Our quality laboratory checks the surface tension of incoming water-based liquids by hand, and readings differ between operators. We need an automatic surface tension meter for the bench, about 200 a year, for our own sites and customers.

1. Measure 0 to 600 mN/m in steps of 0.1 with our platinum plate: 24 x 10 x 0.2 mm, 2.5 g with its hooked stem, lower edge 59.5 mm below the inside of the hook.
2. Accept a 20 g calibration weight on the same hook.
3. Take our glass dish, 52 mm across and 26 mm high, with as little as 15 mL. The dish must go in and out while the plate hangs.
4. Bring liquid and plate together in steps of 0.01 mm or finer, and hold position without power.
5. Temper the sample from our circulating bath: hoses of 6 mm bore, up to 1 bar, water down to 10 °C. Show a temperature.
6. Keep draughts off the plate, with the sample in view. Access at least 150 mm wide, opened by one hand with under 5 N, staying where it is left.
7. Anything that opens may reach 50 mm ahead of the body and 200 mm to either side.
8. With everything shut: at most 290 mm wide, 390 mm deep and 550 mm high. At most 18 kg, so that one person can carry it.
9. Benches are up to 1 degree out of level.
10. Mains 100 to 240 V through an IEC 60320 C14 inlet, at most 40 W. Touch screen in front; RS-232 on a 9-pin D-sub at the back.
11. It travels by courier fully assembled. The measuring parts must be secured without being taken out.

The maker is a sheet-metal and machining shop. No dies or moulds will be bought for this volume, and the press brake gives one inside radius per sheet thickness.

# The design

**What one step of the display weighs**

The plate's wetted edge is 2 x (24 + 0.2) = 48.4 mm. Full range is 0.6 N/m x 0.0484 m = 29 mN, and one display step is 4.8 µN, about half a milligram.

The plate must also stay at one height. Its section is 4.8 mm², so sinking 0.1 mm in water adds 4.7 µN of buoyancy, a whole step. These two figures govern the head.

**Balance above, lift below, sample between**

| Choice | Taken | Alternative, and why it loses |
|---|---|---|
| Force | Beam held at null by a coil | Strain-gauge cell: creep of 0.02% on plate and full load (54 mN) is 11 µN, two steps |
| Approach | Sample rises from below | Lift column behind the chamber: about 60 mm more depth, 347 + 60 = 407 mm against 390 |
| Balance support | Shelf on its own two posts | Shelf on the housing roof: a 5 N push on a 100 mm strip of 2 mm steel, 248 mm long, sags it 0.11 mm, one step |
| Access | Two curved swinging doors | One door across the front: sweeps 211 mm from its pivot, 62 mm ahead of the body against 50 |
| Base | 15 mm aluminium, 2.8 kg | Same plate in steel: 8.0 kg, which takes the estimated total from 15.5 to about 21 kg |

The posts are 25 mm bar, 355 mm long. A 20 g weight hung 163 mm ahead of them tilts the shelf by about 4 microradians.

**A pivot without friction**

The beam hangs from a bridge on two phosphor bronze necks, each 3 mm wide, 5 mm long and ground to 0.05 mm. Their stiffness is 2 x 110,000 x (3 x 0.05³ / 12) / 5 = 1.4 N mm a radian. A null error of 1 µm at the sensor, 101 mm from the pivot, then reads as about 0.01 mN/m. Left at the strip's 0.3 mm over their full 8 mm, the necks would be about 135 times stiffer and the same error would read over 1 mN/m.

The hanger's lapped point stands in a cone 30 mm from the pivot, which fixes the lever arm each time. The coil works at 60 mm. It has 270 turns of 26.6 mm mean diameter, 22.6 m of wire. With an estimated 0.28 T in the gap, that gives 12.6 N/A at the hook: 2.3 mA for full range on top of the plate's weight, and about 17.5 mA for the 20 g weight and plate. Through the coil's 49 ohm even that needs only 0.86 V of the supply's 12 V. The magnet weakens by about 0.1% a kelvin, six steps at full range, so a sensor on its pot corrects the reading.

A stop limits the beam to 0.5 degrees each way. For transport, a spring plunger is run down until its head meets its nut. Only its ball presses on the beam, with 31 N at most: 31 / (2 x 3 x 0.05) = 103 MPa in the necks, however hard the head is tightened. Hanger and plate stay in place too, between two halves of a polyethylene foam block that close on them from left and right. The block is 80 mm wide, 60 mm deep and 383 - 213 = 170 mm high, which fills the room between the lowered jacket and the roof; the dish travels beside it in the box. The halves are cut out for the hanger's hook, which reaches 8 mm to either side, and for the plate's 4 mm stem, so that they close on the thin plate as well. More foam, packed round the block out to doors and liner, keeps the halves shut and the block from sliding. The model leaves all this foam out. In a shock of 50 times gravity the plate's 2.5 g push with 1.2 N on 240 mm² of foam. That is 5 kPa, and such foam gives by a quarter only at about 40 kPa. The beam is not yet so safe: with its fittings it weighs an estimated 50 g, which in the same shock push up with 25 N against about 21 N from the ball. The necks could then buckle, so the lock needs a stronger plunger or a solid stop against rising. An aluminium hood keeps warm air from screen and supply off the balance.

**Stroke set by the dish and the hanging plate**

The dish sits 14 mm deep in its holder. To come out it must rise 14 mm without touching the plate, which needs the stage 17 mm below its zero setting. With 15 mL the liquid stands 8 mm deep, and wetting needs 14 mm above it. That is 31 mm in all. The stage moves 32 down and 18 up, 50 mm between solid stops, leaving 15 mm to spare under the plate and 4 mm of extra rise.

An M6 x 1 lead screw on a 200-step motor gives 0.005 mm a step. Its lead angle is 3.4 degrees, under the friction angle of 6.6 degrees even at thread friction 0.1, so it holds without current. Raising 20 N at thread friction 0.2 takes about 16 N mm; the motor gives 50. A key pin stops the nut from turning, and the ends of its slot are the solid stops. A limit switch trips just before each.

**Water round the sample, not under the deck**

The holder is a welded stainless jacket. Water enters low and leaves 1 mm under the top, carrying air out. The fittings are bored 4 mm. At 1 bar the 3 mm bottom sees at most 1.24 x 0.1 x 43² / 3² = 25 MPa, even without its central neck.

A foam wiper closes the rod's hole in the deck, and leaks drain through the lift plate. The deck's rear edge is folded up, which keeps spills from running onto the electrics.

**Making 200 a year without dies**

| Pieces | Material | Process and what it asks |
|---|---|---|
| Sides, apron, head front, roof, deck frame | Steel DC01, 1.2 and 2 mm | Laser, bend or roll, weld, powder coat, then tap the roof for the door switches; tabs locate roof and frame |
| Cover, lid | Steel DC01, 1.2 mm | Laser, bend the lid, coat; wide screw holes allow for the welded housing |
| Deck, liner | Stainless 304, 1 mm | Laser and bend; polished sheet for the liner |
| Base plate, lift plate, shelf, posts | Aluminium 6061 | Cut or turn, drill, tap |
| Doors | Acrylic, 5 mm | Laser, bend hot to one radius |
| Pivot clamps | Brass, chromed | Mill an open slot |
| Knobs | Acetal | Turn |
| Jacket | Stainless 304 | Turn, TIG weld, leak test |
| Rod, lift nut, guide sleeve | Stainless 303, brass, aluminium | Turn; unlike metals slide together |
| Bridge, beam | Aluminium | Mill with round inside corners |
| Flexure | Phosphor bronze | Laser, grind necks |
| Magnet pot, pole | Mild steel | Turn; recesses centre the magnet |
| Hood | Aluminium 5052, 1 mm | Laser, bend |

Every press-brake bend has an inside radius equal to its sheet's thickness, so each thickness has only one.

Bought: motor with screw, switches, optical sensor, coil, magnet, 4.3 inch screen, 12 V 25 W supply, fused inlet, Pt1000 thermometer, feet and fasteners.

**Assembly from an open base**

1. Feet, posts, supply, mains inlet and board go on the base plate, and the mains is wired in the open.
2. The coated housing receives deck, liner, water ports, door clamps, door switches and screen, then drops over the posts.
3. The lift, built on its plate, enters from below.
4. The balance, built on its shelf, drops onto the posts; the hood follows.
5. Jacket, hoses, dish, hanging plate, doors, rear cover and lid finish it. Then the instrument is calibrated.

**Check against the brief**

| Need | Verdict |
|---|---|
| 1. Range and step | Range met by calculation, 2.3 mA; 0.1 mN/m step to be tested |
| 2. 20 g weight | Met by calculation, about 17.5 mA at 0.86 V of 12 V |
| 3. Dish | Met: 15 mm spare under the plate; 15 mL reaches it with 4 mm to spare |
| 4. Fine approach | Met: 0.005 mm a step, self-locking |
| 5. Bath | 6 mm barbs met; joints to be leak tested at 1 bar. A temperature is shown, but it is the holder's; how closely the sample follows is to be tested. Port tails are lagged but their nuts are bare, so sweating at 10 °C is to be tested |
| 6. Access | Width met, 194 mm with both doors open. Pull estimated at 1.4 N, and holding by wave washer, to be tested. Clear doors keep plate and dish in view. Draught protection to be tested |
| 7. Opening room | Met: 27 mm ahead, 139 mm to each side |
| 8. Size and mass | Size met: 258 x 347 x 497 mm. Mass estimated at 15.5 kg, to be weighed |
| 9. Bench slope | Met: the feet, 320 mm apart at most, need 5.6 mm; they have 7. Three are set by the bubble level, then the fourth is run down to the bench |
| 10. Power and ports | Inlet and screen met, and the supply takes 100 to 240 V; RS-232 not yet met: board and cover have holes for the D-sub, but its socket and circuit are still to be designed, and the model has neither; a fully loaded supply at 80% efficiency draws 31 W, to be tested |
| 11. Courier | Not yet met: the beam's lock must be made to hold in an upward shock, 25 N against 21 N. Hanger and plate held in foam, and neither taken out; shipping to be tested |

Trade-offs I accept, except the last, which is still open:

- The doors have no gasket. Gaps are 3 mm below, 5 mm above and about 2 mm between them.
- The lowered jacket stands 5 mm over the deck and could pinch a finger. The motor stalls at about 100 N at thread friction 0.1, so the stage moves only with the doors shut. The motor's 12 V runs through a switch on the roof for each door, held in by the door's stop pin. The pin stands 10 mm from the pivot and the door's edge 161 mm, so the 0.3 mm that frees the switch is about 5 mm at the edge. The price is two switches and their wiring.
- The thermometer reads the holder 4 mm under the dish, not the sample.
- The transport screw lies under lid and hood, and both must come off to reach it.
- A hand leaning on an open door loads the thin side panels at their bend reliefs; this needs a test. It can also tip the instrument. With a single front foot, some 60 N on the door's end would be enough. With a foot at each corner, the weight of 152 N acts 106 mm inside the side feet and the door's end lies 134 mm outside them: it takes 152 x 106 / 134 = 120 N, or 105 N on the end of the knob, 153 mm outside, and a harder lean still tips it. Neither point is settled: the stress at the reliefs must be worked out, the feet set wider or the doors stopped sooner, and the buyer asked what lean to expect.

design.py (build123d, millimetres) builds the pieces and their assembly, and ends with product, the parts list, where each made piece names the folder of its shop programs. Its other words: bodies: what moves as one, the first standing still; joins: how the copies of a body hold; joints: a tree, each at 0 in the pose drawn; holds_by: the pair that keeps a setting, or hand, or load; stops: copies that meet at the end of a range; couples: gears, screws, belts and cables; followers: pushed along until they touch; springs: their two ends; cables: drawn only; order: each copy with the way it comes from, and how far; show: about six seconds of the product at work; flexes: a piece that bends as the hinge; in_place: wound, tied or threaded where it sits; carries: the load of its use; yearly: how many are made in a year; spec: the ratings, loads, sizes and flows of such a product. Part 1 of 3:

FILE: design.py
"""Automatic force tensiometer: a null balance in the head, a screw lift in the base, a draught chamber between."""
from math import asin, atan2, cos, degrees, radians, sin, sqrt, tan

from build123d import *

# The lift and the hanger lie on the z axis.

# Body
HALF, FRONT, BACK, BOW_R = 125, -93, 187, 180
BOW_Y = FRONT + sqrt(BOW_R**2 - HALF**2)
FOOT_H, BASE_T = 22, 15
Z_BASE, Z_DECK, Z_HEAD, Z_TOP = FOOT_H + BASE_T, 158, 383, 495
SKIN, PLATE, BRIGHT = 1.2, 2, 1  # covers, inner plates, stainless; each bends at a radius of its thickness
INNER, Z_FRAME = HALF - SKIN, Z_DECK - BRIGHT - PLATE
NOTCH_Y, LIP, WALL_Y = 17, 6, 132
FACE_Y, FACE_HALF, FACET = -121, 78, 35
CORNER_Y = FACE_Y + (HALF - FACE_HALF) * tan(radians(FACET))
WINDOW, Z_SCREEN = (100, 58), 442
FEET, PAD_D, PAD_H, FOOT_STUD = [(x, y) for y in (-90, 142) for x in (-110, 110)], 38, 15, 20
LINER_HALF, LINER_LIP, ROD_HOLE = 117.5, 6, 23
FLANGE, LEDGE, RELIEF, GAP = 16, 13, 1.5, 0.5
TAB_W, TAB_PLAY, UPSTAND, LID_LIP, Z_SEAM = 7, 0.2, 10, 12, 462
FLANGE_X, LEDGE_Y = HALF - 9, WALL_Y + LEDGE
HOUSING_SCREWS_Y, TOP_SCREW_Y, REAR_SCREWS_Z = (-60, 105), 30, (70, 430, 476)
LINER_SCREWS, SHIM = [(x, WALL_Y + 8.5) for x in (-90, 90)], 1.6  # as many washers as fit fill the room over the liner
DECK_STUDS = [(-100, -60), (100, -60), (0, -115)]
SCREEN_STUDS = [(x, z) for x in (-58, 58) for z in (-30, 30)]
LEVEL_AT = (-45, 105)
CLEAR = {2: 2.4, 3: 3.4, 4: 4.5, 8: 9, 10: 10.5}
CORE = {2: 1.6, 3: 2.5, 4: 3.3, 6: 5, 8: 6.8, 10: 8.5}
CLINCH_HOLE, WIDE_HOLE = 5.4, 5.5

# Doors
DOOR_R, DOOR_Y, DOOR_T, DOOR_H = 106, -13, 5, 217
SEAM_ANGLE, KNOB_ANGLE, DOOR_ANGLE, TAIL, DOOR_NOTCH = 0.5, 5.3, 86, 31, 5
KNOB_D, KNOB_L, KNOB_NECK, KNOB_FOOT = 21, 22, 9, 15
KNOB_HOLE, KNOB_THREAD = 5, 12
CLAMP_L, CLAMP_W, CLAMP_H, CLAMP_WALL = 30, 14, 20, 2.5
CLAMP_FLOOR, CLAMP_SLOT, GRIPS_X, GRIP_Z, PIN_D, PIN_PITCH = 7, 7.5, (-8, 8), 14, 4, 10
BUSH_D, BUSH_BORE, BUSH_FLANGE, WAVE_GAP, SHOULDER_L, SWING = 6, 4.2, 1, 0.7, 6, 100
BUFFER_D, BUFFER_ANGLE, PIN_HOLE = 10, 8, PIN_D - 0.03
Z_DOOR = Z_DECK + BUSH_FLANGE + CLAMP_FLOOR - DOOR_NOTCH + DOOR_H / 2
DOOR_AT = Pos(0, DOOR_Y, Z_DOOR)
CLAMP_AT = Rot(0, 0, DOOR_ANGLE) * Pos(TAIL - CLAMP_L / 2, CLAMP_W / 2 - CLAMP_WALL - DOOR_R)
PIVOT = (DOOR_AT * CLAMP_AT * Pos(PIN_PITCH, 0)).position
PIVOTS = [(PIVOT.X, PIVOT.Y), (-PIVOT.X, PIVOT.Y)]
BUFFER = (DOOR_AT * Rot(0, 0, BUFFER_ANGLE) * Pos(0, DOOR_T + BUFFER_D / 2 - DOOR_R)).position
BUFFERS = [(BUFFER.X, BUFFER.Y), (-BUFFER.X, BUFFER.Y)]

# Stage and water
JACKET_D, JACKET_H, Z_JACKET, WELL_D, ROD_D = 90, 50, 195, 56, 18
DISH_D, DISH_H, HOSE_D, PORTS_Z = 52, 26, 9, (293, 315)
SHELL_T, END_T, TOP_T, NECK_D, NIPPLES_Z = 2, 3, 5, 36, (10, 42)  # the outlet lies just under the top, and carries the air out
WELL_DEPTH, SNUG_D, SOCKET_D, SINK_D = 14, DISH_D + 1, 12, 9.2
SHEATH_D, SHEATH_L, POCKET_Y, POCKET_DEPTH, LEAD_AT, LEAD_HOLE = 4, 30, 13, 32, (-58, 200), 6  # the thermometer ends under the dish
SPOOL_D, CUP_D, CUP_Z, NIPPLE_HOLE = JACKET_D - 2 * SHELL_T - 0.4, WELL_D + 5, JACKET_H - WELL_DEPTH - END_T, 6
BARB_D, BARB_RIDGE, BARB_STEM, BARB_L, WATER_D = 6, 7.5, 8, 14, 4  # for hose of 6 mm bore
FERRULE_BORE = HOSE_D - 0.6  # crimped onto the hose behind the barb, it squeezes the wall by a fifth
COLLAR, PORT_HEX = 4, 14
HOSE_Y, WALL_HOSE_Y = JACKET_D / 2 + COLLAR, WALL_Y - COLLAR
PORT_D, PORT_L, PORT_THREAD, UNDERCUT, PORT_HOLE = 8.5, 58, 14, 2.5, 12
LAGGING_D, LAGGING_WALL, LAGGING_L = 20, 6, 38

# Lift; its fixing screws take thread lock
DOWN, UP = 32, 18
MOTOR_W, MOTOR_L, MOTOR_PITCH, PILOT_D, LEAD_L = 42, 20, 31, 22, 80  # NEMA 17
HATCH, HATCH_Y, HATCH_LAP, HATCH_THREAD, LIFT_PLATE_T, DRAIN_D = (106, 96), 16, 13, 10, 8, 8
HATCH_SCREWS = [(s * (HATCH[0] + HATCH_LAP) / 2, HATCH_Y + y) for s in (-1, 1) for y in (-40, 40)]
Z_LIFT, Z_MOTOR, Z_NUT = FOOT_H, 63, 99
Z_SLEEVE = Z_MOTOR + PLATE
SLEEVE_D, SLEEVE_L, SLEEVE_FLANGE_D, SLEEVE_FLANGE_T, SPIGOT_D = 30, 86, 54, 6, 26
NUT_L, STUD_L, KEY_Z, KEY_PLAY = 14, 15, 8, 0.1
NUT_D, NUT_BORE, NUT_RECESS, ROD_THREAD = PILOT_D - 0.1, 7, 14, 12
GUIDE_FLANGE_D, GUIDE_FLANGE_T, WIPER_T = 34, 2.5, 5
ROD_FIT, ROD_L, ROD_BORE = ROD_D - 0.1, Z_JACKET - Z_NUT - NUT_L, 66  # the bush closes 0.03 when pressed in
Z_KEY = Z_NUT + KEY_Z
BRACKET_SCREWS = [(x, y) for x in (-42, 42) for y in (-18, 18)]
SWITCH_Y, SWITCH_W, SWITCH_PITCH, PLUNGER_X, TRIP, SWITCH_SET = 40, 6.4, 9.5, 2.75, 0.8, 1.5
SWITCH_REACH = PIN_D / 2 - TRIP + 8.5
SWITCHES_Z = (Z_KEY - DOWN - SWITCH_REACH, Z_KEY + UP + SWITCH_REACH)
SWITCH_FEET = [(x, SWITCH_Y + 13) for x in (-8, 8)]

# Door switches, which lie on the roof; each is held in by the stop pin of its shut door
STOP_PIN = (DOOR_AT * CLAMP_AT).position
DOOR_SWITCH_X, DOOR_SWITCH_Y, Z_DOOR_SWITCH = STOP_PIN.X - SWITCH_REACH, STOP_PIN.Y - PLUNGER_X, Z_HEAD + PLATE + SWITCH_W / 2
DOOR_SWITCH_SCREWS = [(s * DOOR_SWITCH_X, DOOR_SWITCH_Y + t * SWITCH_PITCH / 2) for s in (1, -1) for t in (-1, 1)]

# Balance, with heights from the top of the shelf
POST_D, POSTS, SHELF_T, Z_SHELF = 25, [(-55, 163), (55, 163)], 8, 400
POST_L, POST_THREAD, BRIDGE_THREAD, TRIM_DEPTH = Z_SHELF - SHELF_T - Z_BASE, 20, 10, 7
NOSE_Y, BOB_Y, PIVOT_Y, COIL_Y, STOP_Y, SENSOR_Y = -12, 14, 30, 90, 116, 131
EDGE_Y, TIP_Y, SLIT, LIMIT_D, STOP_NECK = SENSOR_Y - 3, SENSOR_Y + 3, 1, 7, 6
LEAD_POSTS, LEAD_POST_H = [(-14, 57), (14, 57)], 17
STANDOFF, SENSOR_PITCH, HANGER_SLOT = 20, 19, (20, 8)
HOOD_HALF, HOOD_H, HOOD_Y, HOOD_FOOT = 32, 58, (-44, 148), 12
HOOD_SCREWS = [(s * (HOOD_HALF + 7), y) for s in (-1, 1) for y in (-25, 115)]
BEAM_Z, BEAM_T, VANE_T, STOP_GAP, CONE_D, GROOVE_W = 25, 6, 1.5, 0.8, 4, 3
AXIS_Z = BEAM_Z + BEAM_T / 2  # the plane of pivot, hanger's point and centre of mass
BAR_HALF, BAR_H, WINDOW_H = 15, 8, 8
LEAF_T, LEAF_X, LEAF_NECK, LEAF_HOLE = 0.3, 11, 3, 3.2
FOIL_T, FOIL_L = 0.05, 5  # the necks are ground to this: 1.4 N mm a radian
LEAF_LOW_Z, LEAF_TOP_Z = (AXIS_Z + s * (WINDOW_H + BAR_H) / 2 for s in (-1, 1))
BRIDGE_HALF, BRIDGE_H, BRIDGE_T, BRIDGE_X, DOWEL_DEPTH = 27, LEAF_TOP_Z + BAR_H / 2, 18, 22, 8
# For transport this screw is run down until its head meets its nut; only its sprung ball, in the beam's groove, holds the necks taut.
LOCK_AT = (0, PIVOT_Y + BRIDGE_T / 2, Z_SHELF + BRIDGE_H)
LOCK_M, LOCK_L, LOCK_BALL, LOCK_STROKE, LOCK_NUT_H, LOCK_BACK = 8, 12.5, 4.5, 1.5, 4, 1.25  # in use it is backed off one turn
BRIDGE_PINS, BRIDGE_SCREWS = ([(s * BRIDGE_X, PIVOT_Y + y) for s in (-1, 1)] for y in (4.5, 13))
POT_D, POT_BORE, POT_H, POT_FLOOR, POT_SPIGOT, MAGNET_D, MAGNET_T = 38, 30, 16, 6, 8, 20, 5
POT_SEAT, SEAT_DEPTH, POLE_D, PILOT_PLAY = MAGNET_D + 0.2, 1, 22, 0.04
FORMER_D, FORMER_BORE, FORMER_BOSS, FORMER_SPIGOT = 25.6, 24, 9, 5  # the coil runs 1 clear of the pole, and 1.2 of the pot
FORMER_Z, FORMER_H, FORMER_DEPTH = 11, 9, 7.5
WEIGHT_D, WEIGHT_L, WEIGHT_Y = 12, 10, -20  # leaves the empty hook 0.3 g heavy, so the coil always pulls
BOB_Z = 35  # the upright weight lifts the centre of mass to the pivot, so that tilt doesn't read as force
WIRE_D, HOOK_R, Z_HOOK = 1.2, 6.5, 313
TIP_D, CROOK_R, CROOK_GAP = 0.1, 3, 1.5  # the hanger's 90 degree point stands in a cone of 118; its tip is lapped round
CONE_H = 0.3 * CONE_D
Z_POINT = Z_SHELF + AXIS_Z + CONE_H * TIP_D / CONE_D

# Electrics
BOARD, BOARD_T, BOARD_Y, Z_BOARD = (80, 110), 1.6, 129, Z_BASE + STANDOFF
BOARD_HOLES = [(x, y) for x in (-35, 35) for y in (-50, 50)]
DATA_Y = BOARD[1] / 2 - 9.1  # the feet of the D-sub 9 socket
HEADERS = {"supply": (32, -36), "motor": (-14, -48), "low switch": (-33, -38), "high switch": (-33, -27),
           "screen": (32, 26), "magnet": (32, 14), "null sensor": (-33, 4), "coil": (-33, 18), "thermometer": (-33, 34),
           "right door": (32, 42), "left door": (-33, 42)}
SUPPLY, SUPPLY_AT, SUPPLY_PITCH, SUPPLY_THREAD = (51, 78, 28), (80, 72), 55, 4
INLET_AT, INLET, INLET_PITCH, PANEL_Y, DATA_Z = (82, 100), (48, 58), 40, BACK - SKIN - GAP, Z_BOARD + 8
INLET_SCREWS = [(INLET_AT[0] + s * INLET_PITCH / 2, INLET_AT[1]) for s in (-1, 1)]
INLET_FEET, EARTH_X, EARTH_Z, FRAME_STUD_AT = [(80, 165), (99, 165)], (96, 72), 140, (25, 120)
# The incoming earth has a stud of its own; the second leads on to the supply and to the third, on the housing.
EARTH_STUDS = [*[Pos(x, PANEL_Y - PLATE, EARTH_Z) * Rot(90, 0, 90) for x in EARTH_X], Pos(*FRAME_STUD_AT, Z_FRAME) * Rot(180, 0, -90)]
LUGS = [p * Pos(0, 0, 0.5) for p in EARTH_STUDS] + [EARTH_STUDS[1] * Pos(0, 0, 1.3) * Rot(0, 0, 60)]
Z_TIE, TIE_ROOM = 250, 4

ON = (Align.CENTER, Align.CENTER, Align.MIN)
UNDER = (Align.CENTER, Align.CENTER, Align.MAX)


def span(x0, y0, x1, y1, mode=Mode.ADD):
    """A rectangle between two corners."""
    with Locations(((x0 + x1) / 2, (y0 + y1) / 2)):
        Rectangle(abs(x1 - x0), abs(y1 - y0), mode=mode)


def holes(places, d):
    with Locations(*places):
        Circle(d / 2, mode=Mode.SUBTRACT)


def folded(middle, t):
    """The section of a sheet that is bent along its middle line."""
    points = [Vector(p) for p in middle]
    with BuildSketch() as section:
        for side in (Side.LEFT, Side.RIGHT):
            with BuildLine():
                at = points[0]
                for corner, end in zip(points[1:], points[2:]):
                    before, after = (corner - at).normalized(), (end - corner).normalized()
                    setback = 1.5 * t * tan(radians(before.get_angle(after) / 2))
                    Line(at, corner - before * setback)
                    at = corner + after * setback
                    TangentArc(corner - before * setback, at, tangent=before)
                Line(at, points[-1])
                offset(amount=t / 2, side=side)
            make_face()
    return section.sketch


def turned(*corners):
    """A round body from the (diameter, z) corners of its outside."""
    with BuildPart() as body:
        with BuildSketch(Plane.XZ):
            Polygon((0, corners[0][1]), *[(d / 2, z) for d, z in corners], (0, corners[-1][1]), align=None)
        revolve(axis=Axis.Z)
    return body.part


def bore(d, depth, at, along=(0, 0, -1)):
    with Locations(Plane(at, z_dir=along)):
        Cylinder(d / 2, depth, align=ON, mode=Mode.SUBTRACT)


def drilled(d, depth, at):
    """A blind hole from below, which ends in the drill's point."""
    add(Pos(at) * turned((d, 0), (d, depth), (0.2, depth + 0.3 * d)), mode=Mode.SUBTRACT)


def tapped(m, depth, at, along=(0, 0, -1)):
    """A blind thread, with its core hole three pitches deeper."""
    bore(m, depth, at, along)
    bore(CORE[m], depth + 3 * (m - CORE[m]), at, along)


def barb(z, way):
    """The corners of a hose barb, from its shoulder to its tip."""
    return [(d, z + way * s) for d, s in ((BARB_D, 0), (BARB_D, BARB_STEM), (BARB_RIDGE, BARB_STEM), (BARB_RIDGE, BARB_STEM + 0.5), (5.6, BARB_L))]


def bowed(half, back, inset=0):
    """The body's plan, with its bowed front."""
    with Locations((0, BOW_Y)):
        Circle(BOW_R - inset)
    span(-half, BOW_Y - BOW_R - 1, half, 0, Mode.INTERSECT)
    span(-half, 0, half, back)


def tabs():
    """Arms of the roof and deck frame, whose tabs set them in notches of the sides' rear flanges"""
    for s in (-1, 1):
        span(s * (HALF - FLANGE), LEDGE_Y, s * (INNER - 3), BACK - 2 * SKIN)
        span(s * (HALF - FLANGE), LEDGE_Y, s * (HALF - FLANGE + TAB_W), BACK - SKIN)


def faceted(depth):
    """The line of the head's three facets, so far behind their outer face."""
    x = FACE_HALF - depth * tan(radians(FACET / 2))
    y = FACE_Y + depth + (INNER - x) * tan(radians(FACET))
    return [(-INNER, y), (-x, FACE_Y + depth), (x, FACE_Y + depth), (INNER, y)]


# ---- Frame and housing

BASE_HOLES = {CLEAR[8]: POSTS,
              WIDE_HOLE: [(x, y) for x in (-FLANGE_X, FLANGE_X) for y in HOUSING_SCREWS_Y],
              CLEAR[3]: [(SUPPLY_AT[0], SUPPLY_AT[1] + s * SUPPLY_PITCH / 2) for s in (-1, 1)]}
BOARD_POSTS = [(x, BOARD_Y + y) for x, y in BOARD_HOLES]
BASE_THREADS = [(4, 10, INLET_FEET), (3, 7, BOARD_POSTS)]


def make_base_plate():
    with BuildPart() as base:
        with BuildSketch():
            bowed(HALF, BACK)
            for d, places in BASE_HOLES.items():
                holes(places, d)
            holes(FEET, 8)
            with Locations((0, HATCH_Y)):  # the lift comes out downward
                RectangleRounded(*HATCH, 9, mode=Mode.SUBTRACT)
        extrude(amount=-BASE_T)
        for x, y in HATCH_SCREWS:
            tapped(4, HATCH_THREAD, (x, y, -BASE_T), (0, 0, 1))
        for m, depth, places in BASE_THREADS:
            for x, y in places:
                tapped(m, depth, (x, y, 0))
    return base.part


def make_right_side():
    """C-shaped panel; x = 0 is its outer face."""
    bend, mid = 2 * SKIN, SKIN / 2
    top, rear, sill = Z_TOP - SKIN, BACK - SKIN, Z_DECK - BRIGHT
    with BuildPart() as side:
        with BuildSketch(Plane.YZ):
            Polygon((FRONT, Z_BASE + bend), (rear - bend, Z_BASE + bend), (rear - bend, top - bend), (CORNER_Y, top - bend),
                    (CORNER_Y, Z_HEAD), (NOTCH_Y + bend, Z_HEAD), (NOTCH_Y + bend, sill), (FRONT, sill), align=None)
            with Locations((NOTCH_Y + bend, sill + RELIEF / 2), (NOTCH_Y + bend, Z_HEAD - RELIEF / 2)):
                SlotOverall(2 * RELIEF, RELIEF, mode=Mode.SUBTRACT)
        extrude(amount=-SKIN)
        for y, z, way in ((FRONT + 1, Z_BASE + mid, 1), (CORNER_Y + 1, top - mid, -1)):
            with BuildSketch(Plane.XZ.offset(-y)):
                add(folded([(-mid, z + way * bend), (-mid, z), (-FLANGE, z)], SKIN))
            extrude(amount=rear - bend - GAP - y, dir=(0, 1, 0))
        for y, way, leg, low, high in ((rear - mid, -1, FLANGE, Z_BASE + bend + GAP, top - bend - GAP),
                                       (NOTCH_Y + mid, 1, LIP, sill + RELIEF, Z_HEAD - RELIEF)):
            with BuildSketch(Plane.XY.offset(low)):
                add(folded([(-mid, y + way * bend), (-mid, y), (-leg, y)], SKIN))
            extrude(amount=high - low, dir=(0, 0, 1))
        with BuildSketch(Plane.XZ.offset(-rear)):  # notches for the deck frame and roof
            with Locations((-FLANGE, Z_FRAME + PLATE / 2), (-FLANGE, Z_HEAD + PLATE / 2)):
                Rectangle(2 * (TAB_W + TAB_PLAY), PLATE + TAB_PLAY)
        extrude(amount=SKIN, mode=Mode.SUBTRACT)
        x = FLANGE_X - HALF
        for y in HOUSING_SCREWS_Y:
            bore(CLINCH_HOLE, SKIN, (x, y, Z_BASE + SKIN))
        for z in REAR_SCREWS_Z:
            bore(CLINCH_HOLE, SKIN, (x, rear, z), (0, -1, 0))
        bore(CLINCH_HOLE, SKIN, (x, TOP_SCREW_Y, top))
    return side.part


def make_left_side():
    return mirror(make_right_side(), Plane.YZ)


APRON_ANGLE = 2 * degrees(atan2(INNER, BOW_Y - FRONT))


def make_apron():
    with BuildPart() as apron:
        with BuildSketch(Plane.XZ.rotated((0, 0, -90 - APRON_ANGLE / 2))):
            span(BOW_R - SKIN, 0, BOW_R, Z_FRAME - Z_BASE)
        revolve(axis=Axis.Z, revolution_arc=APRON_ANGLE)
    return apron.part


def make_head_front():
    with BuildPart() as head:
        with BuildSketch():
            add(folded(faceted(SKIN / 2), SKIN))
        extrude(amount=Z_TOP - Z_HEAD, dir=(0, 0, 1))
        with BuildSketch(Plane.XZ.offset(-FACE_Y)):
            with Locations((0, Z_SCREEN - Z_HEAD)):
                Rectangle(*WINDOW)
        extrude(amount=-SKIN, mode=Mode.SUBTRACT)
    return head.part


def make_roof():
    """Ceiling of the chamber; an arc slot beside each pivot stops its door when open, and runs on past shut"""
    play, over = 0.2, 5
    short = degrees(play / PIN_PITCH)
    with BuildPart() as roof:
        with BuildSketch() as plan:
            Polygon(*faceted(SKIN), (INNER, LEDGE_Y), (-INNER, LEDGE_Y), align=None)
            fillet(plan.vertices().group_by(Axis.Y)[0], 2)
            tabs()
            SlotOverall(*HANGER_SLOT, mode=Mode.SUBTRACT)
            holes(PIVOTS, BUSH_D)
            holes(LINER_SCREWS, CLEAR[3])
            holes(BUFFERS, CLEAR[4])
            holes(DOOR_SWITCH_SCREWS, 2)
            for centre, way in zip(PIVOTS, (1, -1)):
                with BuildLine(mode=Mode.PRIVATE):
                    track = CenterArc(centre, PIN_PITCH, -90 + way * (DOOR_ANGLE - 90 - over), way * (over + SWING - short))
                SlotArc(track, PIN_D + 2 * play, mode=Mode.SUBTRACT)
        extrude(amount=PLATE)
    return roof.part


def make_deck_frame():
    with BuildPart() as frame:
        with BuildSketch():
            bowed(INNER, LEDGE_Y)
            tabs()
            RectangleRounded(160, 170, 20, mode=Mode.SUBTRACT)
            holes(PIVOTS, BUSH_D)
            holes(DECK_STUDS, WIDE_HOLE)
            holes(LINER_SCREWS, CLEAR[3])
            holes([FRAME_STUD_AT], 4)
        extrude(amount=PLATE)
    return frame.part

def make_deck():
    """Behind the liner its edge is folded up, and keeps drips off the electrics"""
    rim, mid, edge = 2, BRIGHT / 2, LEDGE_Y + 2.5 * BRIGHT
    with BuildPart() as deck:
        with BuildSketch():
            bowed(HALF - rim, NOTCH_Y - GAP, rim)
            span(-LINER_HALF, 0, LINER_HALF, LEDGE_Y)
            holes([(0, 0)], ROD_HOLE)
            holes(PIVOTS, BUSH_D + 1)
            holes(LINER_SCREWS, CLEAR[4])
        extrude(amount=-BRIGHT)
        with BuildSketch(Plane.YZ):
            add(folded([(LEDGE_Y, -mid), (edge, -mid), (edge, UPSTAND)], BRIGHT))
        extrude(amount=LINER_HALF, both=True)
    return deck.part


def make_liner():
    """Mirror walls at the back and sides of the chamber."""
    mid, bend, height = BRIGHT / 2, 2 * BRIGHT, Z_HEAD - Z_DECK - SHIM
    half = [(LINER_HALF - LINER_LIP, NOTCH_Y + mid), (LINER_HALF - mid, NOTCH_Y + mid), (LINER_HALF - mid, WALL_Y + mid)]
    tab = LINER_HALF - 20
    with BuildPart() as liner:
        with BuildSketch():
            add(folded(half + [(-x, y) for x, y in reversed(half)], BRIGHT))
        extrude(amount=height, dir=(0, 0, 1))
        with BuildSketch(Plane.XZ.offset(-WALL_Y)):  # bend reliefs beside the ledges
            with Locations((0, 0), (0, height)):
                Rectangle(2 * (tab + BRIGHT), 2 * (bend + BRIGHT))
        extrude(amount=-BRIGHT, mode=Mode.SUBTRACT)
        with BuildSketch(Plane.YZ):
            add(folded([(LEDGE_Y, mid), (WALL_Y + mid, mid), (WALL_Y + mid, height - mid), (LEDGE_Y, height - mid)], BRIGHT))
        extrude(amount=tab, both=True)
        for x, y in LINER_SCREWS:
            bore(4, height, (x, y, height))
        for z in PORTS_Z:
            bore(CLEAR[10], BRIGHT, (0, WALL_Y, z - Z_DECK), (0, 1, 0))
        bore(LEAD_HOLE, BRIGHT, (LEAD_AT[0], WALL_Y, LEAD_AT[1] - Z_DECK), (0, 1, 0))
    return liner.part

def make_cover():
    """The back; no wire is fixed to it"""
    with BuildPart() as cover:
        with BuildSketch(Plane.XZ.offset(-BACK)):
            span(-INNER, Z_BASE + GAP, INNER, Z_SEAM - GAP)
            holes([(x, z) for x in (-FLANGE_X, FLANGE_X) for z in REAR_SCREWS_Z[:2]], WIDE_HOLE)
            holes([(0, z) for z in PORTS_Z], PORT_HOLE)
            with Locations(INLET_AT):
                RectangleRounded(INLET[0] + 3, INLET[1] + 3, 2, mode=Mode.SUBTRACT)
            with Locations((0, DATA_Z)):  # D-sub 9 socket
                RectangleRounded(33, 15, 2, mode=Mode.SUBTRACT)
            with Locations((-85, 100)), GridLocations(0, 8, 1, 7):  # vents
                SlotOverall(30, 3, mode=Mode.SUBTRACT)
        extrude(amount=SKIN)
    return cover.part


def make_lid():
    """Comes off by itself for trimming the balance; a lip stiffens its front edge"""
    mid, front, half = SKIN / 2, FACE_Y + SKIN + GAP, FACE_HALF - 5
    z = Z_TOP - mid
    with BuildPart() as lid:
        with BuildSketch(Plane.XY.offset(Z_TOP)):
            Polygon(*faceted(SKIN + GAP), (INNER, 0), (-INNER, 0), align=None)
            span(-half - RELIEF, front, half + RELIEF, front + 3 * SKIN, Mode.SUBTRACT)
        extrude(amount=-SKIN)
        for y, low, width in ((BACK - mid, Z_SEAM, INNER), (front + mid, Z_TOP - LID_LIP, half)):
            with BuildSketch(Plane.YZ):
                add(folded([(y, low), (y, z), (0, z)], SKIN))
            extrude(amount=width, both=True)
        for x in (-FLANGE_X, FLANGE_X):
            bore(WIDE_HOLE, SKIN, (x, TOP_SCREW_Y, Z_TOP))
            bore(WIDE_HOLE, SKIN, (x, BACK, REAR_SCREWS_Z[2]), (0, -1, 0))
    return lid.part


def make_inlet_bracket():
    """Stands on the base, so that the mains is wired in the open"""
    mid = PLATE / 2
    with BuildPart() as bracket:
        with BuildSketch(Plane.YZ.offset(INLET_AT[0])):
            add(folded([(PANEL_Y - mid, EARTH_Z + 10), (PANEL_Y - mid, Z_BASE + mid), (PANEL_Y - 27, Z_BASE + mid)], PLATE))
        extrude(amount=INLET[0] / 2 + 1, both=True)
        with BuildSketch(Plane.XY.offset(Z_BASE)):
            with Locations(POSTS[1]):
                Circle(POST_D / 2 + 1)
            with Locations(*INLET_FEET):
                Circle(CLEAR[4] / 2)
        extrude(amount=PLATE, mode=Mode.SUBTRACT)
        with BuildSketch(Plane.XZ.offset(-PANEL_Y)):
            with Locations(INLET_AT):  # IEC 60320 C14 inlet module
                Rectangle(27.5, 47.5)
            with Locations(*INLET_SCREWS):
                Circle(1.5)
            with Locations(*[(x, EARTH_Z) for x in EARTH_X]):
                Circle(2)
        extrude(amount=PLATE, mode=Mode.SUBTRACT)
    return bracket.part


def make_post():
    with BuildPart() as post:
        Cylinder(POST_D / 2, POST_L, align=ON)
        chamfer(post.edges().filter_by(GeomType.CIRCLE), 0.5)
        tapped(8, POST_THREAD, (0, 0, POST_L))
        tapped(8, POST_THREAD, (0, 0, 0), (0, 0, 1))
    return post.part


SENSOR_POSTS = [(s * SENSOR_PITCH / 2, SENSOR_Y) for s in (-1, 1)]
SHELF_THREADS = SENSOR_POSTS + LEAD_POSTS + HOOD_SCREWS + [(0, STOP_Y)]


def make_shelf():
    """Carries the balance, and is the floor of its hood"""
    (x, y), side = POSTS[1], HOOD_HALF + HOOD_FOOT
    half = [(side, HOOD_Y[0] - 5), (side, y - 45), (x + 15, y - 15), (x + 15, y + 15)]
    with BuildPart() as shelf:
        with BuildSketch() as plan:
            Polygon(*half, *[(-x, y) for x, y in reversed(half)], align=None)
            fillet(plan.vertices(), 6)
            holes(POSTS, CLEAR[8])
            SlotOverall(*HANGER_SLOT, mode=Mode.SUBTRACT)
            holes(BRIDGE_SCREWS, CLEAR[4])
            holes(BRIDGE_PINS, PIN_HOLE)
            holes([(0, COIL_Y)], POT_SPIGOT)
            holes(SHELF_THREADS, 3)
        extrude(amount=-SHELF_T)
    return shelf.part


def make_cell_hood():
    """Shuts the balance off from the warm air of screen and supply"""
    (front, rear), mid, bend = HOOD_Y, BRIGHT / 2, 2 * BRIGHT
    x, z, foot = HOOD_HALF - mid, HOOD_H - mid, HOOD_HALF + HOOD_FOOT
    with BuildPart() as hood:
        with BuildSketch(Plane.XZ.offset(-front)):
            add(folded([(-foot, mid), (-x, mid), (-x, z), (x, z), (x, mid), (foot, mid)], BRIGHT))
        extrude(amount=rear - front, dir=(0, 1, 0))
        with BuildSketch(Plane.XY.offset(HOOD_H)):  # bend reliefs
            with Locations((0, front), (0, rear)):
                Rectangle(2 * HOOD_HALF, 2 * (bend + BRIGHT))
        extrude(amount=-bend - BRIGHT, mode=Mode.SUBTRACT)
        with BuildSketch(Plane.YZ):
            add(folded([(front + mid, GAP), (front + mid, z), (rear - mid, z), (rear - mid, GAP)], BRIGHT))
        extrude(amount=HOOD_HALF - bend - BRIGHT, both=True)
        with BuildSketch(*[Plane.XZ.offset(-y) for y in (front + BRIGHT, rear)]):  # the ends reach across to the walls
            span(BRIGHT + GAP - HOOD_HALF, GAP, HOOD_HALF - BRIGHT - GAP, HOOD_H - bend - BRIGHT)
        extrude(amount=BRIGHT)
        with BuildSketch(Plane.XZ.offset(-rear)):  # for the leads
            SlotOverall(24, 12)
        extrude(amount=BRIGHT, mode=Mode.SUBTRACT)
        with Locations(*HOOD_SCREWS):
            Hole(CLEAR[4] / 2)
    return hood.part


# ---- Doors

def make_door():
    """Drawn as the right door; turned over, it is the left one."""
    tangent = Plane.XZ.rotated((0, 0, DOOR_ANGLE)).offset(DOOR_R)
    with BuildPart() as door:
        with BuildSketch(Plane.XZ.rotated((0, 0, SEAM_ANGLE - 90))):
            span(DOOR_R - DOOR_T, -DOOR_H / 2, DOOR_R, DOOR_H / 2)
        revolve(axis=Axis.Z, revolution_arc=DOOR_ANGLE - SEAM_ANGLE)
        with BuildSketch(tangent):
            span(0, -DOOR_H / 2, GAP, DOOR_H / 2)
            span(0, DOOR_NOTCH - DOOR_H / 2, TAIL, DOOR_H / 2 - DOOR_NOTCH)
        extrude(amount=-DOOR_T)
        with BuildSketch(Plane.XZ.rotated((0, 0, KNOB_ANGLE))):
            Circle(KNOB_HOLE / 2)
        extrude(amount=DOOR_R + 1, mode=Mode.SUBTRACT)
    return door.part


def make_pivot_clamp():
    """The same at both ends: the rear thread takes the pivot screw, the middle one of an upper clamp the stop pin."""
    with BuildPart() as clamp:
        Box(CLAMP_L, CLAMP_W, CLAMP_H, align=ON)
        fillet(clamp.edges().filter_by(Axis.Z), 0.8)
        with BuildSketch(Plane.YZ):
            span(CLAMP_WALL - CLAMP_W / 2, CLAMP_FLOOR, CLAMP_WALL - CLAMP_W / 2 + CLAMP_SLOT, CLAMP_H)
        extrude(amount=CLAMP_L, both=True, mode=Mode.SUBTRACT)
        Hole(PIN_HOLE / 2)
        with GridLocations(2 * PIN_PITCH, 0, 2, 1):
            Hole(1.5)
        for x in GRIPS_X:
            bore(4, CLAMP_W / 2, (x, CLAMP_W / 2, GRIP_Z), (0, -1, 0))
    return clamp.part


def make_clamp_pad():  # spreads the set screws' push over the acrylic
    with BuildPart() as pad:
        with BuildSketch():
            RectangleRounded(CLAMP_L - 2, CLAMP_H - CLAMP_FLOOR, 1)
        extrude(amount=PLATE)
    return pad.part


def make_pivot_bush():
    """Shorter than the pivot screw's shoulder by the room of the wave washer: these two alone set its preload"""
    seat, end = BUSH_D + 0.03, BUSH_FLANGE + WAVE_GAP - SHOULDER_L
    with BuildPart() as bush:
        add(turned((seat - 0.3, end), (seat, end + 0.5), (seat, 0), (9, 0), (9, BUSH_FLANGE)))
        Hole(BUSH_BORE / 2)
    return bush.part


def make_knob():
    r, neck, foot = KNOB_D / 2, KNOB_NECK / 2, KNOB_FOOT / 2
    with BuildPart() as knob:
        with BuildSketch(Plane.XZ) as half:
            with BuildLine():
                Polyline((0, KNOB_L), (0, 0), (foot, 0), (foot, 3), (neck, 6), (neck, 11), (r, 15), (r, KNOB_L - 3))
                TangentArc((0, KNOB_L), (r, KNOB_L - 3), tangent=(1, 0))
            make_face()
            fillet([v for v in half.vertices() if abs(v.X - neck) < 0.01], 3)
            fillet([v for v in half.vertices() if abs(v.X - r) < 0.01], 2)
        revolve(axis=Axis.Z)
        tapped(4, KNOB_THREAD, (0, 0, 0), (0, 0, 1))
    return knob.part


# ---- Stage and water

def make_jacket_core():
    """A spool with the well in its top; the water runs round its waist. One screw holds it on the rod, turned any way."""
    floor = JACKET_H - WELL_DEPTH
    with BuildPart() as core:
        add(turned((SPOOL_D, 0), (SPOOL_D, END_T), (NECK_D, END_T), (NECK_D, CUP_Z), (CUP_D, CUP_Z),
                   (CUP_D, JACKET_H - TOP_T), (SPOOL_D, JACKET_H - TOP_T), (SPOOL_D, JACKET_H)))
        add(turned((SNUG_D, floor), (SNUG_D, JACKET_H - 4), (WELL_D, JACKET_H - 2), (WELL_D, JACKET_H)), mode=Mode.SUBTRACT)
        add(turned((SOCKET_D + 1, 0), (SOCKET_D, 0.5), (SOCKET_D, STUD_L + 1)), mode=Mode.SUBTRACT)
        with Locations((0, 0, floor)):
            CounterSinkHole(CLEAR[4] / 2, SINK_D / 2, floor, 90)
        drilled(SHEATH_D + 0.1, POCKET_DEPTH, (0, POCKET_Y, 0))
    return core.part


def make_jacket_shell():
    with BuildPart() as shell:
        Cylinder(JACKET_D / 2, JACKET_H, align=ON)
        Hole(JACKET_D / 2 - SHELL_T)
        for z in NIPPLES_Z:
            bore(NIPPLE_HOLE, 2 * SHELL_T, (0, JACKET_D / 2, z), (0, -1, 0))
    return shell.part


def make_nipple():
    with BuildPart() as nipple:
        add(turned((NIPPLE_HOLE - 0.1, -SHELL_T), (NIPPLE_HOLE - 0.1, 0), (HOSE_D, 0), (HOSE_D, COLLAR), *barb(COLLAR, 1)))
        Hole(WATER_D / 2)
    return nipple.part


def make_water_port():
    """Bulkhead fitting, M10 x 1, whose tail reaches through the cover to the bath's hose."""
    with BuildPart() as port:
        add(turned(*barb(-PORT_L, -1)[::-1], (PORT_D, -PORT_L), (PORT_D, -PORT_THREAD), (10, 0.75 - PORT_THREAD), (10, -UNDERCUT),
                   (PORT_D, -UNDERCUT), (PORT_D, COLLAR), *barb(COLLAR, 1)))
        with BuildSketch():
            RegularPolygon(PORT_HEX / 2, 6, major_radius=False)
        extrude(amount=COLLAR)
        Hole(WATER_D / 2)
    return port.part


def make_port_lagging():
    """A length of closed-cell pipe insulation, which keeps a cold port from sweating over the board"""
    return make_ring(LAGGING_D - 2 * LAGGING_WALL, LAGGING_D, LAGGING_L)


# ---- Lift under the deck

def make_lift_rod():
    d, spigot, top = ROD_FIT, SOCKET_D - PILOT_PLAY, ROD_L + STUD_L
    with BuildPart() as rod:
        add(turned((d - 1, 0), (d, 0.5), (d, ROD_L - 0.5), (d - 1, ROD_L), (spigot, ROD_L), (spigot, top - 1), (spigot - 2, top)))
        tapped(4, ROD_THREAD, (0, 0, top))
        bore(11, ROD_BORE, (0, 0, 0), (0, 0, 1))
        bore(12, STUD_L + 2, (0, 0, 0), (0, 0, 1))  # M12 x 1
    return rod.part


def make_lift_nut():
    """Runs on the M6 lead screw, and in the sleeve as the rod's second bearing"""
    d, top = NUT_D, NUT_L + STUD_L
    with BuildPart() as nut:
        add(turned((d - 1, 0), (d, 0.5), (d, NUT_L - 0.5), (d - 1, NUT_L), (10.5, NUT_L), (10.5, NUT_L + UNDERCUT),
                   (12, NUT_L + UNDERCUT), (12, top - 0.75), (10.5, top)))
        Hole(3)
        bore(NUT_BORE, NUT_RECESS, (0, 0, 0), (0, 0, 1))
        bore(PIN_HOLE, d / 2, (0, d / 2, KEY_Z), (0, -1, 0))
    return nut.part


KEYWAY = (Z_KEY - Z_SLEEVE - DOWN + KEY_PLAY / 2, Z_KEY - Z_SLEEVE + UP - KEY_PLAY / 2)


def make_guide_sleeve():
    """One bore takes the NEMA 17 pilot, the nut and the bush; the keyway's ends stop the stage"""
    with BuildPart() as sleeve:
        add(turned((SPIGOT_D, 0.3 - PLATE), (SPIGOT_D, 0), (SLEEVE_FLANGE_D, 0), (SLEEVE_FLANGE_D, SLEEVE_FLANGE_T),
                   (SLEEVE_D, SLEEVE_FLANGE_T), (SLEEVE_D, SLEEVE_L)))
        Hole(PILOT_D / 2)
        with GridLocations(MOTOR_PITCH, MOTOR_PITCH, 2, 2):
            Hole(CLEAR[3] / 2)
        with BuildSketch(Plane.XZ):
            SlotCenterPoint((0, sum(KEYWAY) / 2), (0, KEYWAY[1]), PIN_D + KEY_PLAY)
        extrude(amount=-SLEEVE_D / 2, mode=Mode.SUBTRACT)
    return sleeve.part


def make_guide_bush():
    seat = PILOT_D + 0.07
    with BuildPart() as bush:
        add(turned((seat - 0.8, -18), (seat, -17), (seat, 0), (GUIDE_FLANGE_D, 0), (GUIDE_FLANGE_D, GUIDE_FLANGE_T)))
        Hole(ROD_D / 2)
    return bush.part


def make_wiper():
    """Closed-cell NBR sponge, squeezed by 30% between the guide bush and the deck; it hugs the rod and keeps spills out"""
    return make_ring(ROD_FIT - 0.6, GUIDE_FLANGE_D, WIPER_T)


def make_lift_plate():
    """Carries the whole lift and closes the base's hatch from below; what gets past the wiper drains through it"""
    with BuildPart() as plate:
        with BuildSketch():
            with Locations((0, HATCH_Y)):
                RectangleRounded(*(size + 2 * HATCH_LAP for size in HATCH), 6)
            holes(HATCH_SCREWS, CLEAR[4])
            holes(BRACKET_SCREWS + SWITCH_FEET, 4)
            holes([(0, 0)], DRAIN_D)
        extrude(amount=-LIFT_PLATE_T)
    return plate.part


def make_motor_bracket():
    low, high = PLATE / 2, Z_MOTOR - Z_LIFT + PLATE / 2
    with BuildPart() as bracket:
        with BuildSketch(Plane.XZ):
            add(folded([(-49, low), (-31, low), (-31, high), (31, high), (31, low), (49, low)], PLATE))
        extrude(amount=28, both=True)
        Hole((SPIGOT_D + GAP) / 2)
        with GridLocations(MOTOR_PITCH, MOTOR_PITCH, 2, 2):
            Hole(CLEAR[3] / 2)
        with Locations(*BRACKET_SCREWS):
            Hole(2.5)
    return bracket.part


SWITCH_SCREWS = [(way * PLUNGER_X + s * SWITCH_PITCH / 2, z) for z, way in zip(SWITCHES_Z, (-1, 1)) for s in (-1, 1)]


def make_switch_bracket():
    """Each switch is set in its slots to trip 0.3 before the stage's stop"""
    mid = PLATE / 2
    with BuildPart() as bracket:
        with BuildSketch(Plane.YZ):
            add(folded([(mid, SWITCHES_Z[1] - Z_LIFT + 7), (mid, mid), (20, mid)], PLATE))
        extrude(amount=15, both=True)
        with Locations(*[(x, y - SWITCH_Y) for x, y in SWITCH_FEET]):
            Hole(CLEAR[4] / 2)
        with BuildSketch(Plane.XZ):
            with Locations(*[(x, z - Z_LIFT) for x, z in SWITCH_SCREWS]):
                SlotCenterToCenter(2 * SWITCH_SET, CLEAR[2], rotation=90)
        extrude(amount=-PLATE, mode=Mode.SUBTRACT)
    return bracket.part


# ---- Balance above the hanger

def make_pivot_bridge():
    with BuildPart() as bridge:
        with BuildSketch(Plane.XZ):
            span(-BRIDGE_HALF, 0, BRIDGE_HALF, BRIDGE_H)
            RectangleRounded(2 * BAR_HALF + 4, 2 * (BRIDGE_H - BAR_H), 4.5, mode=Mode.SUBTRACT)
        extrude(amount=-BRIDGE_T)
        for x, y in BRIDGE_SCREWS:
            tapped(4, BRIDGE_THREAD, (x, y - PIVOT_Y, 0), (0, 0, 1))
        for x, y in BRIDGE_PINS:
            drilled(PIN_D + 0.1, DOWEL_DEPTH, (x, y - PIVOT_Y, 0))
        for x in (-LEAF_X, LEAF_X):
            tapped(3, BAR_H, (x, 0, LEAF_TOP_Z), (0, 1, 0))
        bore(LOCK_M, BAR_H, (0, BRIDGE_T / 2, BRIDGE_H))
    return bridge.part


BAR_LOW, BAR_TOP = (LEAF_LOW_Z - BEAM_Z + s * BAR_H / 2 for s in (-1, 1))

def make_beam():
    """From the front: counterweight thread, cone for the hanger, upright weight's thread, cross bar, transport groove, coil seat, limiting hole, vane.
    The vane's slit lights the sensor's two cells alike; more load lights the upper one more, and the coil pulls harder."""
    with BuildPart() as beam:
        with BuildSketch() as plan:
            span(-BEAM_T / 2, NOSE_Y, BEAM_T / 2, STOP_Y)
            span(-VANE_T / 2, STOP_Y, VANE_T / 2, TIP_Y)
            with Locations((0, COIL_Y), (0, STOP_Y)):
                Circle(6)
            fillet([v for v in plan.vertices() if abs(v.X) < 4 and NOSE_Y + 1 < v.Y < TIP_Y - 1], 3)
            holes([(0, BOB_Y)], 3)
            holes([(0, COIL_Y)], FORMER_SPIGOT)
            holes([(0, STOP_Y)], LIMIT_D)
        extrude(amount=BEAM_T)
        with BuildSketch(Plane.XZ.offset(-PIVOT_Y)):
            span(-BAR_HALF, BAR_LOW, BAR_HALF, BAR_TOP)
            span(-BEAM_T / 2, BAR_TOP, BEAM_T / 2, 0)
            holes([(x, LEAF_LOW_Z - BEAM_Z) for x in (-LEAF_X, LEAF_X)], 3)
        extrude(amount=-BEAM_T)
        with BuildSketch(Plane.YZ):
            span(EDGE_Y, (BEAM_T - SLIT) / 2, TIP_Y, (BEAM_T + SLIT) / 2)
            with Locations((LOCK_AT[1], BEAM_T)):
                RegularPolygon(GROOVE_W / 2, 4)
        extrude(amount=BEAM_T, both=True, mode=Mode.SUBTRACT)
        bore(CONE_D, BEAM_T / 2 - CONE_H, (0, 0, BEAM_T))
        with Locations((0, 0, BEAM_T / 2)):
            Cone(0, CONE_D / 2, CONE_H, align=ON, mode=Mode.SUBTRACT)
        tapped(3, TRIM_DEPTH, (0, NOSE_Y, BEAM_T / 2), (0, 1, 0))
    return beam.part


def make_flexure():
    """A closed frame round the beam, which hangs from the bridge on its two ground necks."""
    with BuildPart() as leaf:
        with BuildSketch() as flat:
            with GridLocations(0, WINDOW_H + BAR_H, 1, 2):
                Rectangle(2 * BAR_HALF, BAR_H)
            with GridLocations(2 * LEAF_X, 0, 2, 1):
                Rectangle(LEAF_NECK, WINDOW_H)
            fillet(flat.vertices(), 1)
            with GridLocations(2 * LEAF_X, WINDOW_H + BAR_H, 2, 2):
                Circle(LEAF_HOLE / 2, mode=Mode.SUBTRACT)
        extrude(amount=LEAF_T)
        with Locations((0, 0, FOIL_T)):
            Box(2 * BAR_HALF, FOIL_L, LEAF_T, align=ON, mode=Mode.SUBTRACT)
    return leaf.part


def make_flexure_clamp():
    """Lies under both screws, so that their torque stays out of the necks."""
    with BuildPart() as clamp:
        with BuildSketch():
            RectangleRounded(2 * BAR_HALF, BAR_H, 1)
            holes([(-LEAF_X, 0), (LEAF_X, 0)], CLEAR[3])
        extrude(amount=PLATE)
    return clamp.part


def make_magnet_pot():
    spigot, end = POT_SPIGOT - PILOT_PLAY, GAP - SHELF_T
    with BuildPart() as pot:
        add(turned((spigot - 1, end), (spigot, end + 0.5), (spigot, 0), (POT_D, 0), (POT_D, POT_H)))
        bore(POT_BORE, POT_H - POT_FLOOR - SEAT_DEPTH, (0, 0, POT_H))
        bore(POT_SEAT, POT_H - POT_FLOOR, (0, 0, POT_H))
        Hole(2)
    return pot.part

def make_pole_plate():
    """Its recess centres it on the magnet."""
    with BuildPart() as pole:
        add(turned((POLE_D, -SEAT_DEPTH), (POLE_D, POT_H - POT_FLOOR - MAGNET_T)))
        bore(POT_SEAT, SEAT_DEPTH, (0, 0, 0))
    return pole.part


def make_coil_former():
    spigot, seat = FORMER_SPIGOT - PILOT_PLAY, BEAM_Z - FORMER_Z
    with BuildPart() as former:
        add(turned((FORMER_D, 0), (FORMER_D, FORMER_H), (FORMER_BOSS, FORMER_H), (FORMER_BOSS, seat),
                   (spigot, seat), (spigot, seat + BEAM_T - 1), (spigot - 0.6, seat + BEAM_T - GAP)))
        bore(FORMER_BORE, FORMER_DEPTH, (0, 0, 0), (0, 0, 1))
        Hole(1.5)
    return former.part


STOP_H, STOP_BORE = BEAM_Z + BEAM_T + STOP_GAP, 4


def make_stop_post():
    """Its wide bore lets it be centred in the beam's limiting hole."""
    with BuildPart() as post:
        add(turned((9, 0), (9, BEAM_Z - STOP_GAP), (STOP_NECK, BEAM_Z - STOP_GAP), (STOP_NECK, STOP_H)))
        Hole(STOP_BORE / 2)
    return post.part


def make_counterweight():
    with BuildPart() as weight:
        Cylinder(WEIGHT_D / 2, WEIGHT_L, align=ON)
        chamfer(weight.edges().sort_by(Axis.Z)[-1], 0.5)
        Hole(1.5)
    return weight.part


def wire(start, heading, legs, d):
    """A wire bent in the xz plane; each leg is a straight, then a bend's angle and radius."""
    with BuildPart() as bent:
        with BuildLine(mode=Mode.PRIVATE) as line:
            at, way = Vector(start), Vector(heading)
            for length, angle, radius in legs:
                if length:
                    at = Line(at, at + way * length) @ 1
                if angle:
                    arc = JernArc(at, way, radius, angle)
                    at, way = arc @ 1, arc % 1
        path = Plane.XZ * line.wire()
        with BuildSketch(Plane(path @ 0, z_dir=path % 0)):
            Circle(d / 2)
        sweep(path=path)
    return bent.part


WIRE_R, LEAN = 2, 8
POINT_L = (WIRE_D - TIP_D) / 2
CROOK_LOW = BEAM_T / 2 + CROOK_GAP + WIRE_D / 2
LEAN_L = (HOOK_R * cos(radians(LEAN)) - WIRE_R * (1 - cos(radians(LEAN)))) / sin(radians(LEAN))
SHANK_L = (Z_POINT - Z_HOOK - CROOK_LOW - WIRE_R
           - LEAN_L * cos(radians(LEAN)) - (WIRE_R + HOOK_R) * sin(radians(LEAN)) - HOOK_R)
HANGER_START, HANGER_HEADING = (0, 0), (0, 1)
HANGER = [(BEAM_T / 2, -180, CROOK_R), (BEAM_T / 2 + CROOK_LOW - WIRE_R, -90, WIRE_R), (2 * (CROOK_R - WIRE_R), 90, WIRE_R),
          (SHANK_L, -LEAN, WIRE_R), (LEAN_L, 160, HOOK_R), (3, 0, 0)]


def make_hanger():
    """Its point stands in the beam's cone, which fixes the lever arm; its crook is closed under the beam, so that it can't come off."""
    with BuildPart() as hanger:
        add(wire(HANGER_START, HANGER_HEADING, HANGER, WIRE_D))
        chamfer(hanger.faces().filter_by(Plane.XY).edges(), POINT_L)
    return hanger.part


def make_main_board():
    with BuildPart() as board:
        with BuildSketch():
            Rectangle(*BOARD)
            holes(BOARD_HOLES + [(-12.5, DATA_Y), (12.5, DATA_Y)], 3.2)
        extrude(amount=BOARD_T)
    return board.part


# ---- Bought parts

def hexagon(flats, z0, z1, mode=Mode.ADD):
    add(extrude(Face(Wire.make_polygon([Vector(flats / sqrt(3), 0, z0).rotate(Axis.Z, 60 * k) for k in range(6)])),
                z1 - z0, dir=(0, 0, 1), mode=Mode.PRIVATE), mode=mode)


def make_cap_screw(m, length):
    head, key = {2: (3.8, 1.5), 3: (5.5, 2.5), 4: (7, 3), 8: (13, 6)}[m]
    with BuildPart() as screw:
        add(turned((m, -length), (m, 0), (head, 0), (head, m)))
        hexagon(key, m / 2, m, Mode.SUBTRACT)
    return screw.part


def make_button_screw(length):
    with BuildPart() as screw:
        add(turned((4, -length), (4, 0), (7.6, 0), (7.6, 0.4), (6.6, 1.1), (3.6, 2.2)))
        hexagon(2.5, 0.9, 2.2, Mode.SUBTRACT)
    return screw.part


def make_sunk_screw(length):
    with BuildPart() as screw:
        add(turned((4, -length), (4, -2.48), (8.96, 0)))
        hexagon(2.5, -1.8, 0, Mode.SUBTRACT)
    return screw.part


def make_shoulder_screw():
    with BuildPart() as screw:
        add(turned((3, -5), (3, 0), (PIN_D, 0), (PIN_D, SHOULDER_L), (6, SHOULDER_L), (6, SHOULDER_L + 3)))
        hexagon(2, SHOULDER_L + 1, SHOULDER_L + 3, Mode.SUBTRACT)
    return screw.part


def make_transport_screw():
    """A spring plunger with a head; its ball is drawn fully out, in one with the body"""
    with BuildPart() as screw:
        add(turned((LOCK_M, -LOCK_L), (LOCK_M, 0), (13, 0), (13, 5.5)))
        with Locations((0, 0, LOCK_BALL / 2 - LOCK_L - LOCK_STROKE)):
            Sphere(LOCK_BALL / 2)
        hexagon(5, 2, 5.5, Mode.SUBTRACT)
    return screw.part


def make_grommet(inside, hole, sheet):
    rim = hole + 3
    with BuildPart() as grommet:
        add(turned((rim, -1.5), (rim, 0), (hole, 0), (hole, sheet), (rim, sheet), (rim, sheet + 1.5)))
        Hole(inside / 2)
    return grommet.part


def make_set_screw():
    with BuildPart() as screw:
        Cylinder(2, 5, align=UNDER)
        hexagon(2, -1.5, 0, Mode.SUBTRACT)
    return screw.part


def make_nut(m, flats, height):
    with BuildPart() as nut:
        hexagon(flats, 0, height)
        Hole(m / 2)
    return nut.part


def make_ring(inside, outside, height):
    with BuildPart() as ring:
        Cylinder(outside / 2, height, align=ON)
        Hole(inside / 2)
    return ring.part


def make_dowel(length):
    return turned((PIN_D - 0.8, 0), (PIN_D, 0.4), (PIN_D, length - 0.4), (PIN_D - 0.8, length))


def make_clinch_nut():
    with BuildPart() as nut:
        add(turned((CLINCH_HOLE, -0.9), (CLINCH_HOLE, 0), (7.9, 0), (7.9, 2)))
        Hole(2)
    return nut.part


def make_standoff():
    with BuildPart() as standoff:
        hexagon(5.5, 0, STANDOFF)
        Cylinder(1.5, 6, align=UNDER)
        bore(3, 9, (0, 0, STANDOFF))
    return standoff.part


def make_lead_post():
    with BuildPart() as post:
        add(turned((3, -6), (3, 0), (1.5, 0), (1.5, LEAD_POST_H)))
        hexagon(6, 0, 12)
    return post.part


def make_cable_tie():
    with BuildPart() as tie:
        with BuildSketch():
            with Locations((TIE_ROOM / 2, 0)):
                SlotCenterToCenter(TIE_ROOM, POST_D + 2)
                SlotCenterToCenter(TIE_ROOM, POST_D, mode=Mode.SUBTRACT)
        extrude(amount=1.8, both=True)
    return tie.part


def make_foot():
    return turned((PAD_D - 3, 0), (PAD_D, 1.5), (PAD_D - 3, PAD_H - 2), (PAD_D - 7, PAD_H), (8, PAD_H), (8, PAD_H + FOOT_STUD))


def make_dish():
    with BuildPart() as dish:
        Cylinder(DISH_D / 2, DISH_H - 1, align=ON)
        fillet(dish.edges().sort_by(Axis.Z)[0], 3)
        offset(amount=-1.5, openings=dish.faces().sort_by(Axis.Z)[-1])
        with Locations((0, 0, DISH_H - 1.2)):
            Torus(DISH_D / 2 - 0.5, 1.2)
    return dish.part


def make_probe():
    """Wilhelmy plate, 24 x 10, on its light aluminium stem; the origin is the inside of its hook."""
    with BuildPart() as probe:
        add(wire((2.6, -3.5), (0, 1), [(1.5, 225, 2.6), (1.8, -45, 2), (7, 0, 0)], WIRE_D))
        add(turned((3, -51), (3, -42), (4, -42), (4, -14), (2, -13)))
        with Locations((0, 0, -49.5)):
            Box(24, 0.2, 10, align=UNDER)
    return probe.part


def make_motor():
    with BuildPart() as motor:
        Box(MOTOR_W, MOTOR_W, MOTOR_L, align=UNDER)
        chamfer(motor.edges().filter_by(Axis.Z), 4)
        Cylinder(PILOT_D / 2 - 0.025, 2, align=ON)
        bore(6.1, MOTOR_L - 2, (0, 0, 2))
        with GridLocations(MOTOR_PITCH, MOTOR_PITCH, 2, 2):
            Hole(1.5, 5)
    return motor.part


def make_switch():
    """The origin lies between its screws on the mounting face; the plunger points up."""
    with BuildPart() as switch:
        with BuildSketch(Plane.XZ):
            span(-10, -3, 10, 7)
            holes([(-SWITCH_PITCH / 2, 0), (SWITCH_PITCH / 2, 0)], CLEAR[2])
        extrude(amount=SWITCH_W)
        bore(2.6, 5, (PLUNGER_X, -SWITCH_W / 2, 7))
        with Locations((0, -SWITCH_W / 2, -3)), GridLocations(8, 0, 3, 1):  # common, normally open, normally closed
            Box(0.5, 3, 4, align=UNDER)
    return switch.part


def make_door_switch():
    """The same body, in one with its plunger, which is drawn pressed in as the shut door holds it"""
    with BuildPart() as switch:
        add(make_switch())
        add(Pos(PLUNGER_X, -SWITCH_W / 2) * turned((2.5, 1), (2.5, 8.45 - TRIP)))
    return switch.part


def make_null_sensor():
    with BuildPart() as sensor:
        Box(25, 6.4, 2.5, align=ON)
        Box(12, 6.4, 11, align=ON)
        with Locations((0, 0, 3)):
            Box(3.2, 6.4, 8, align=ON, mode=Mode.SUBTRACT)
        with GridLocations(SENSOR_PITCH, 0, 2, 1):
            Hole(CLEAR[3] / 2)
    return sensor.part
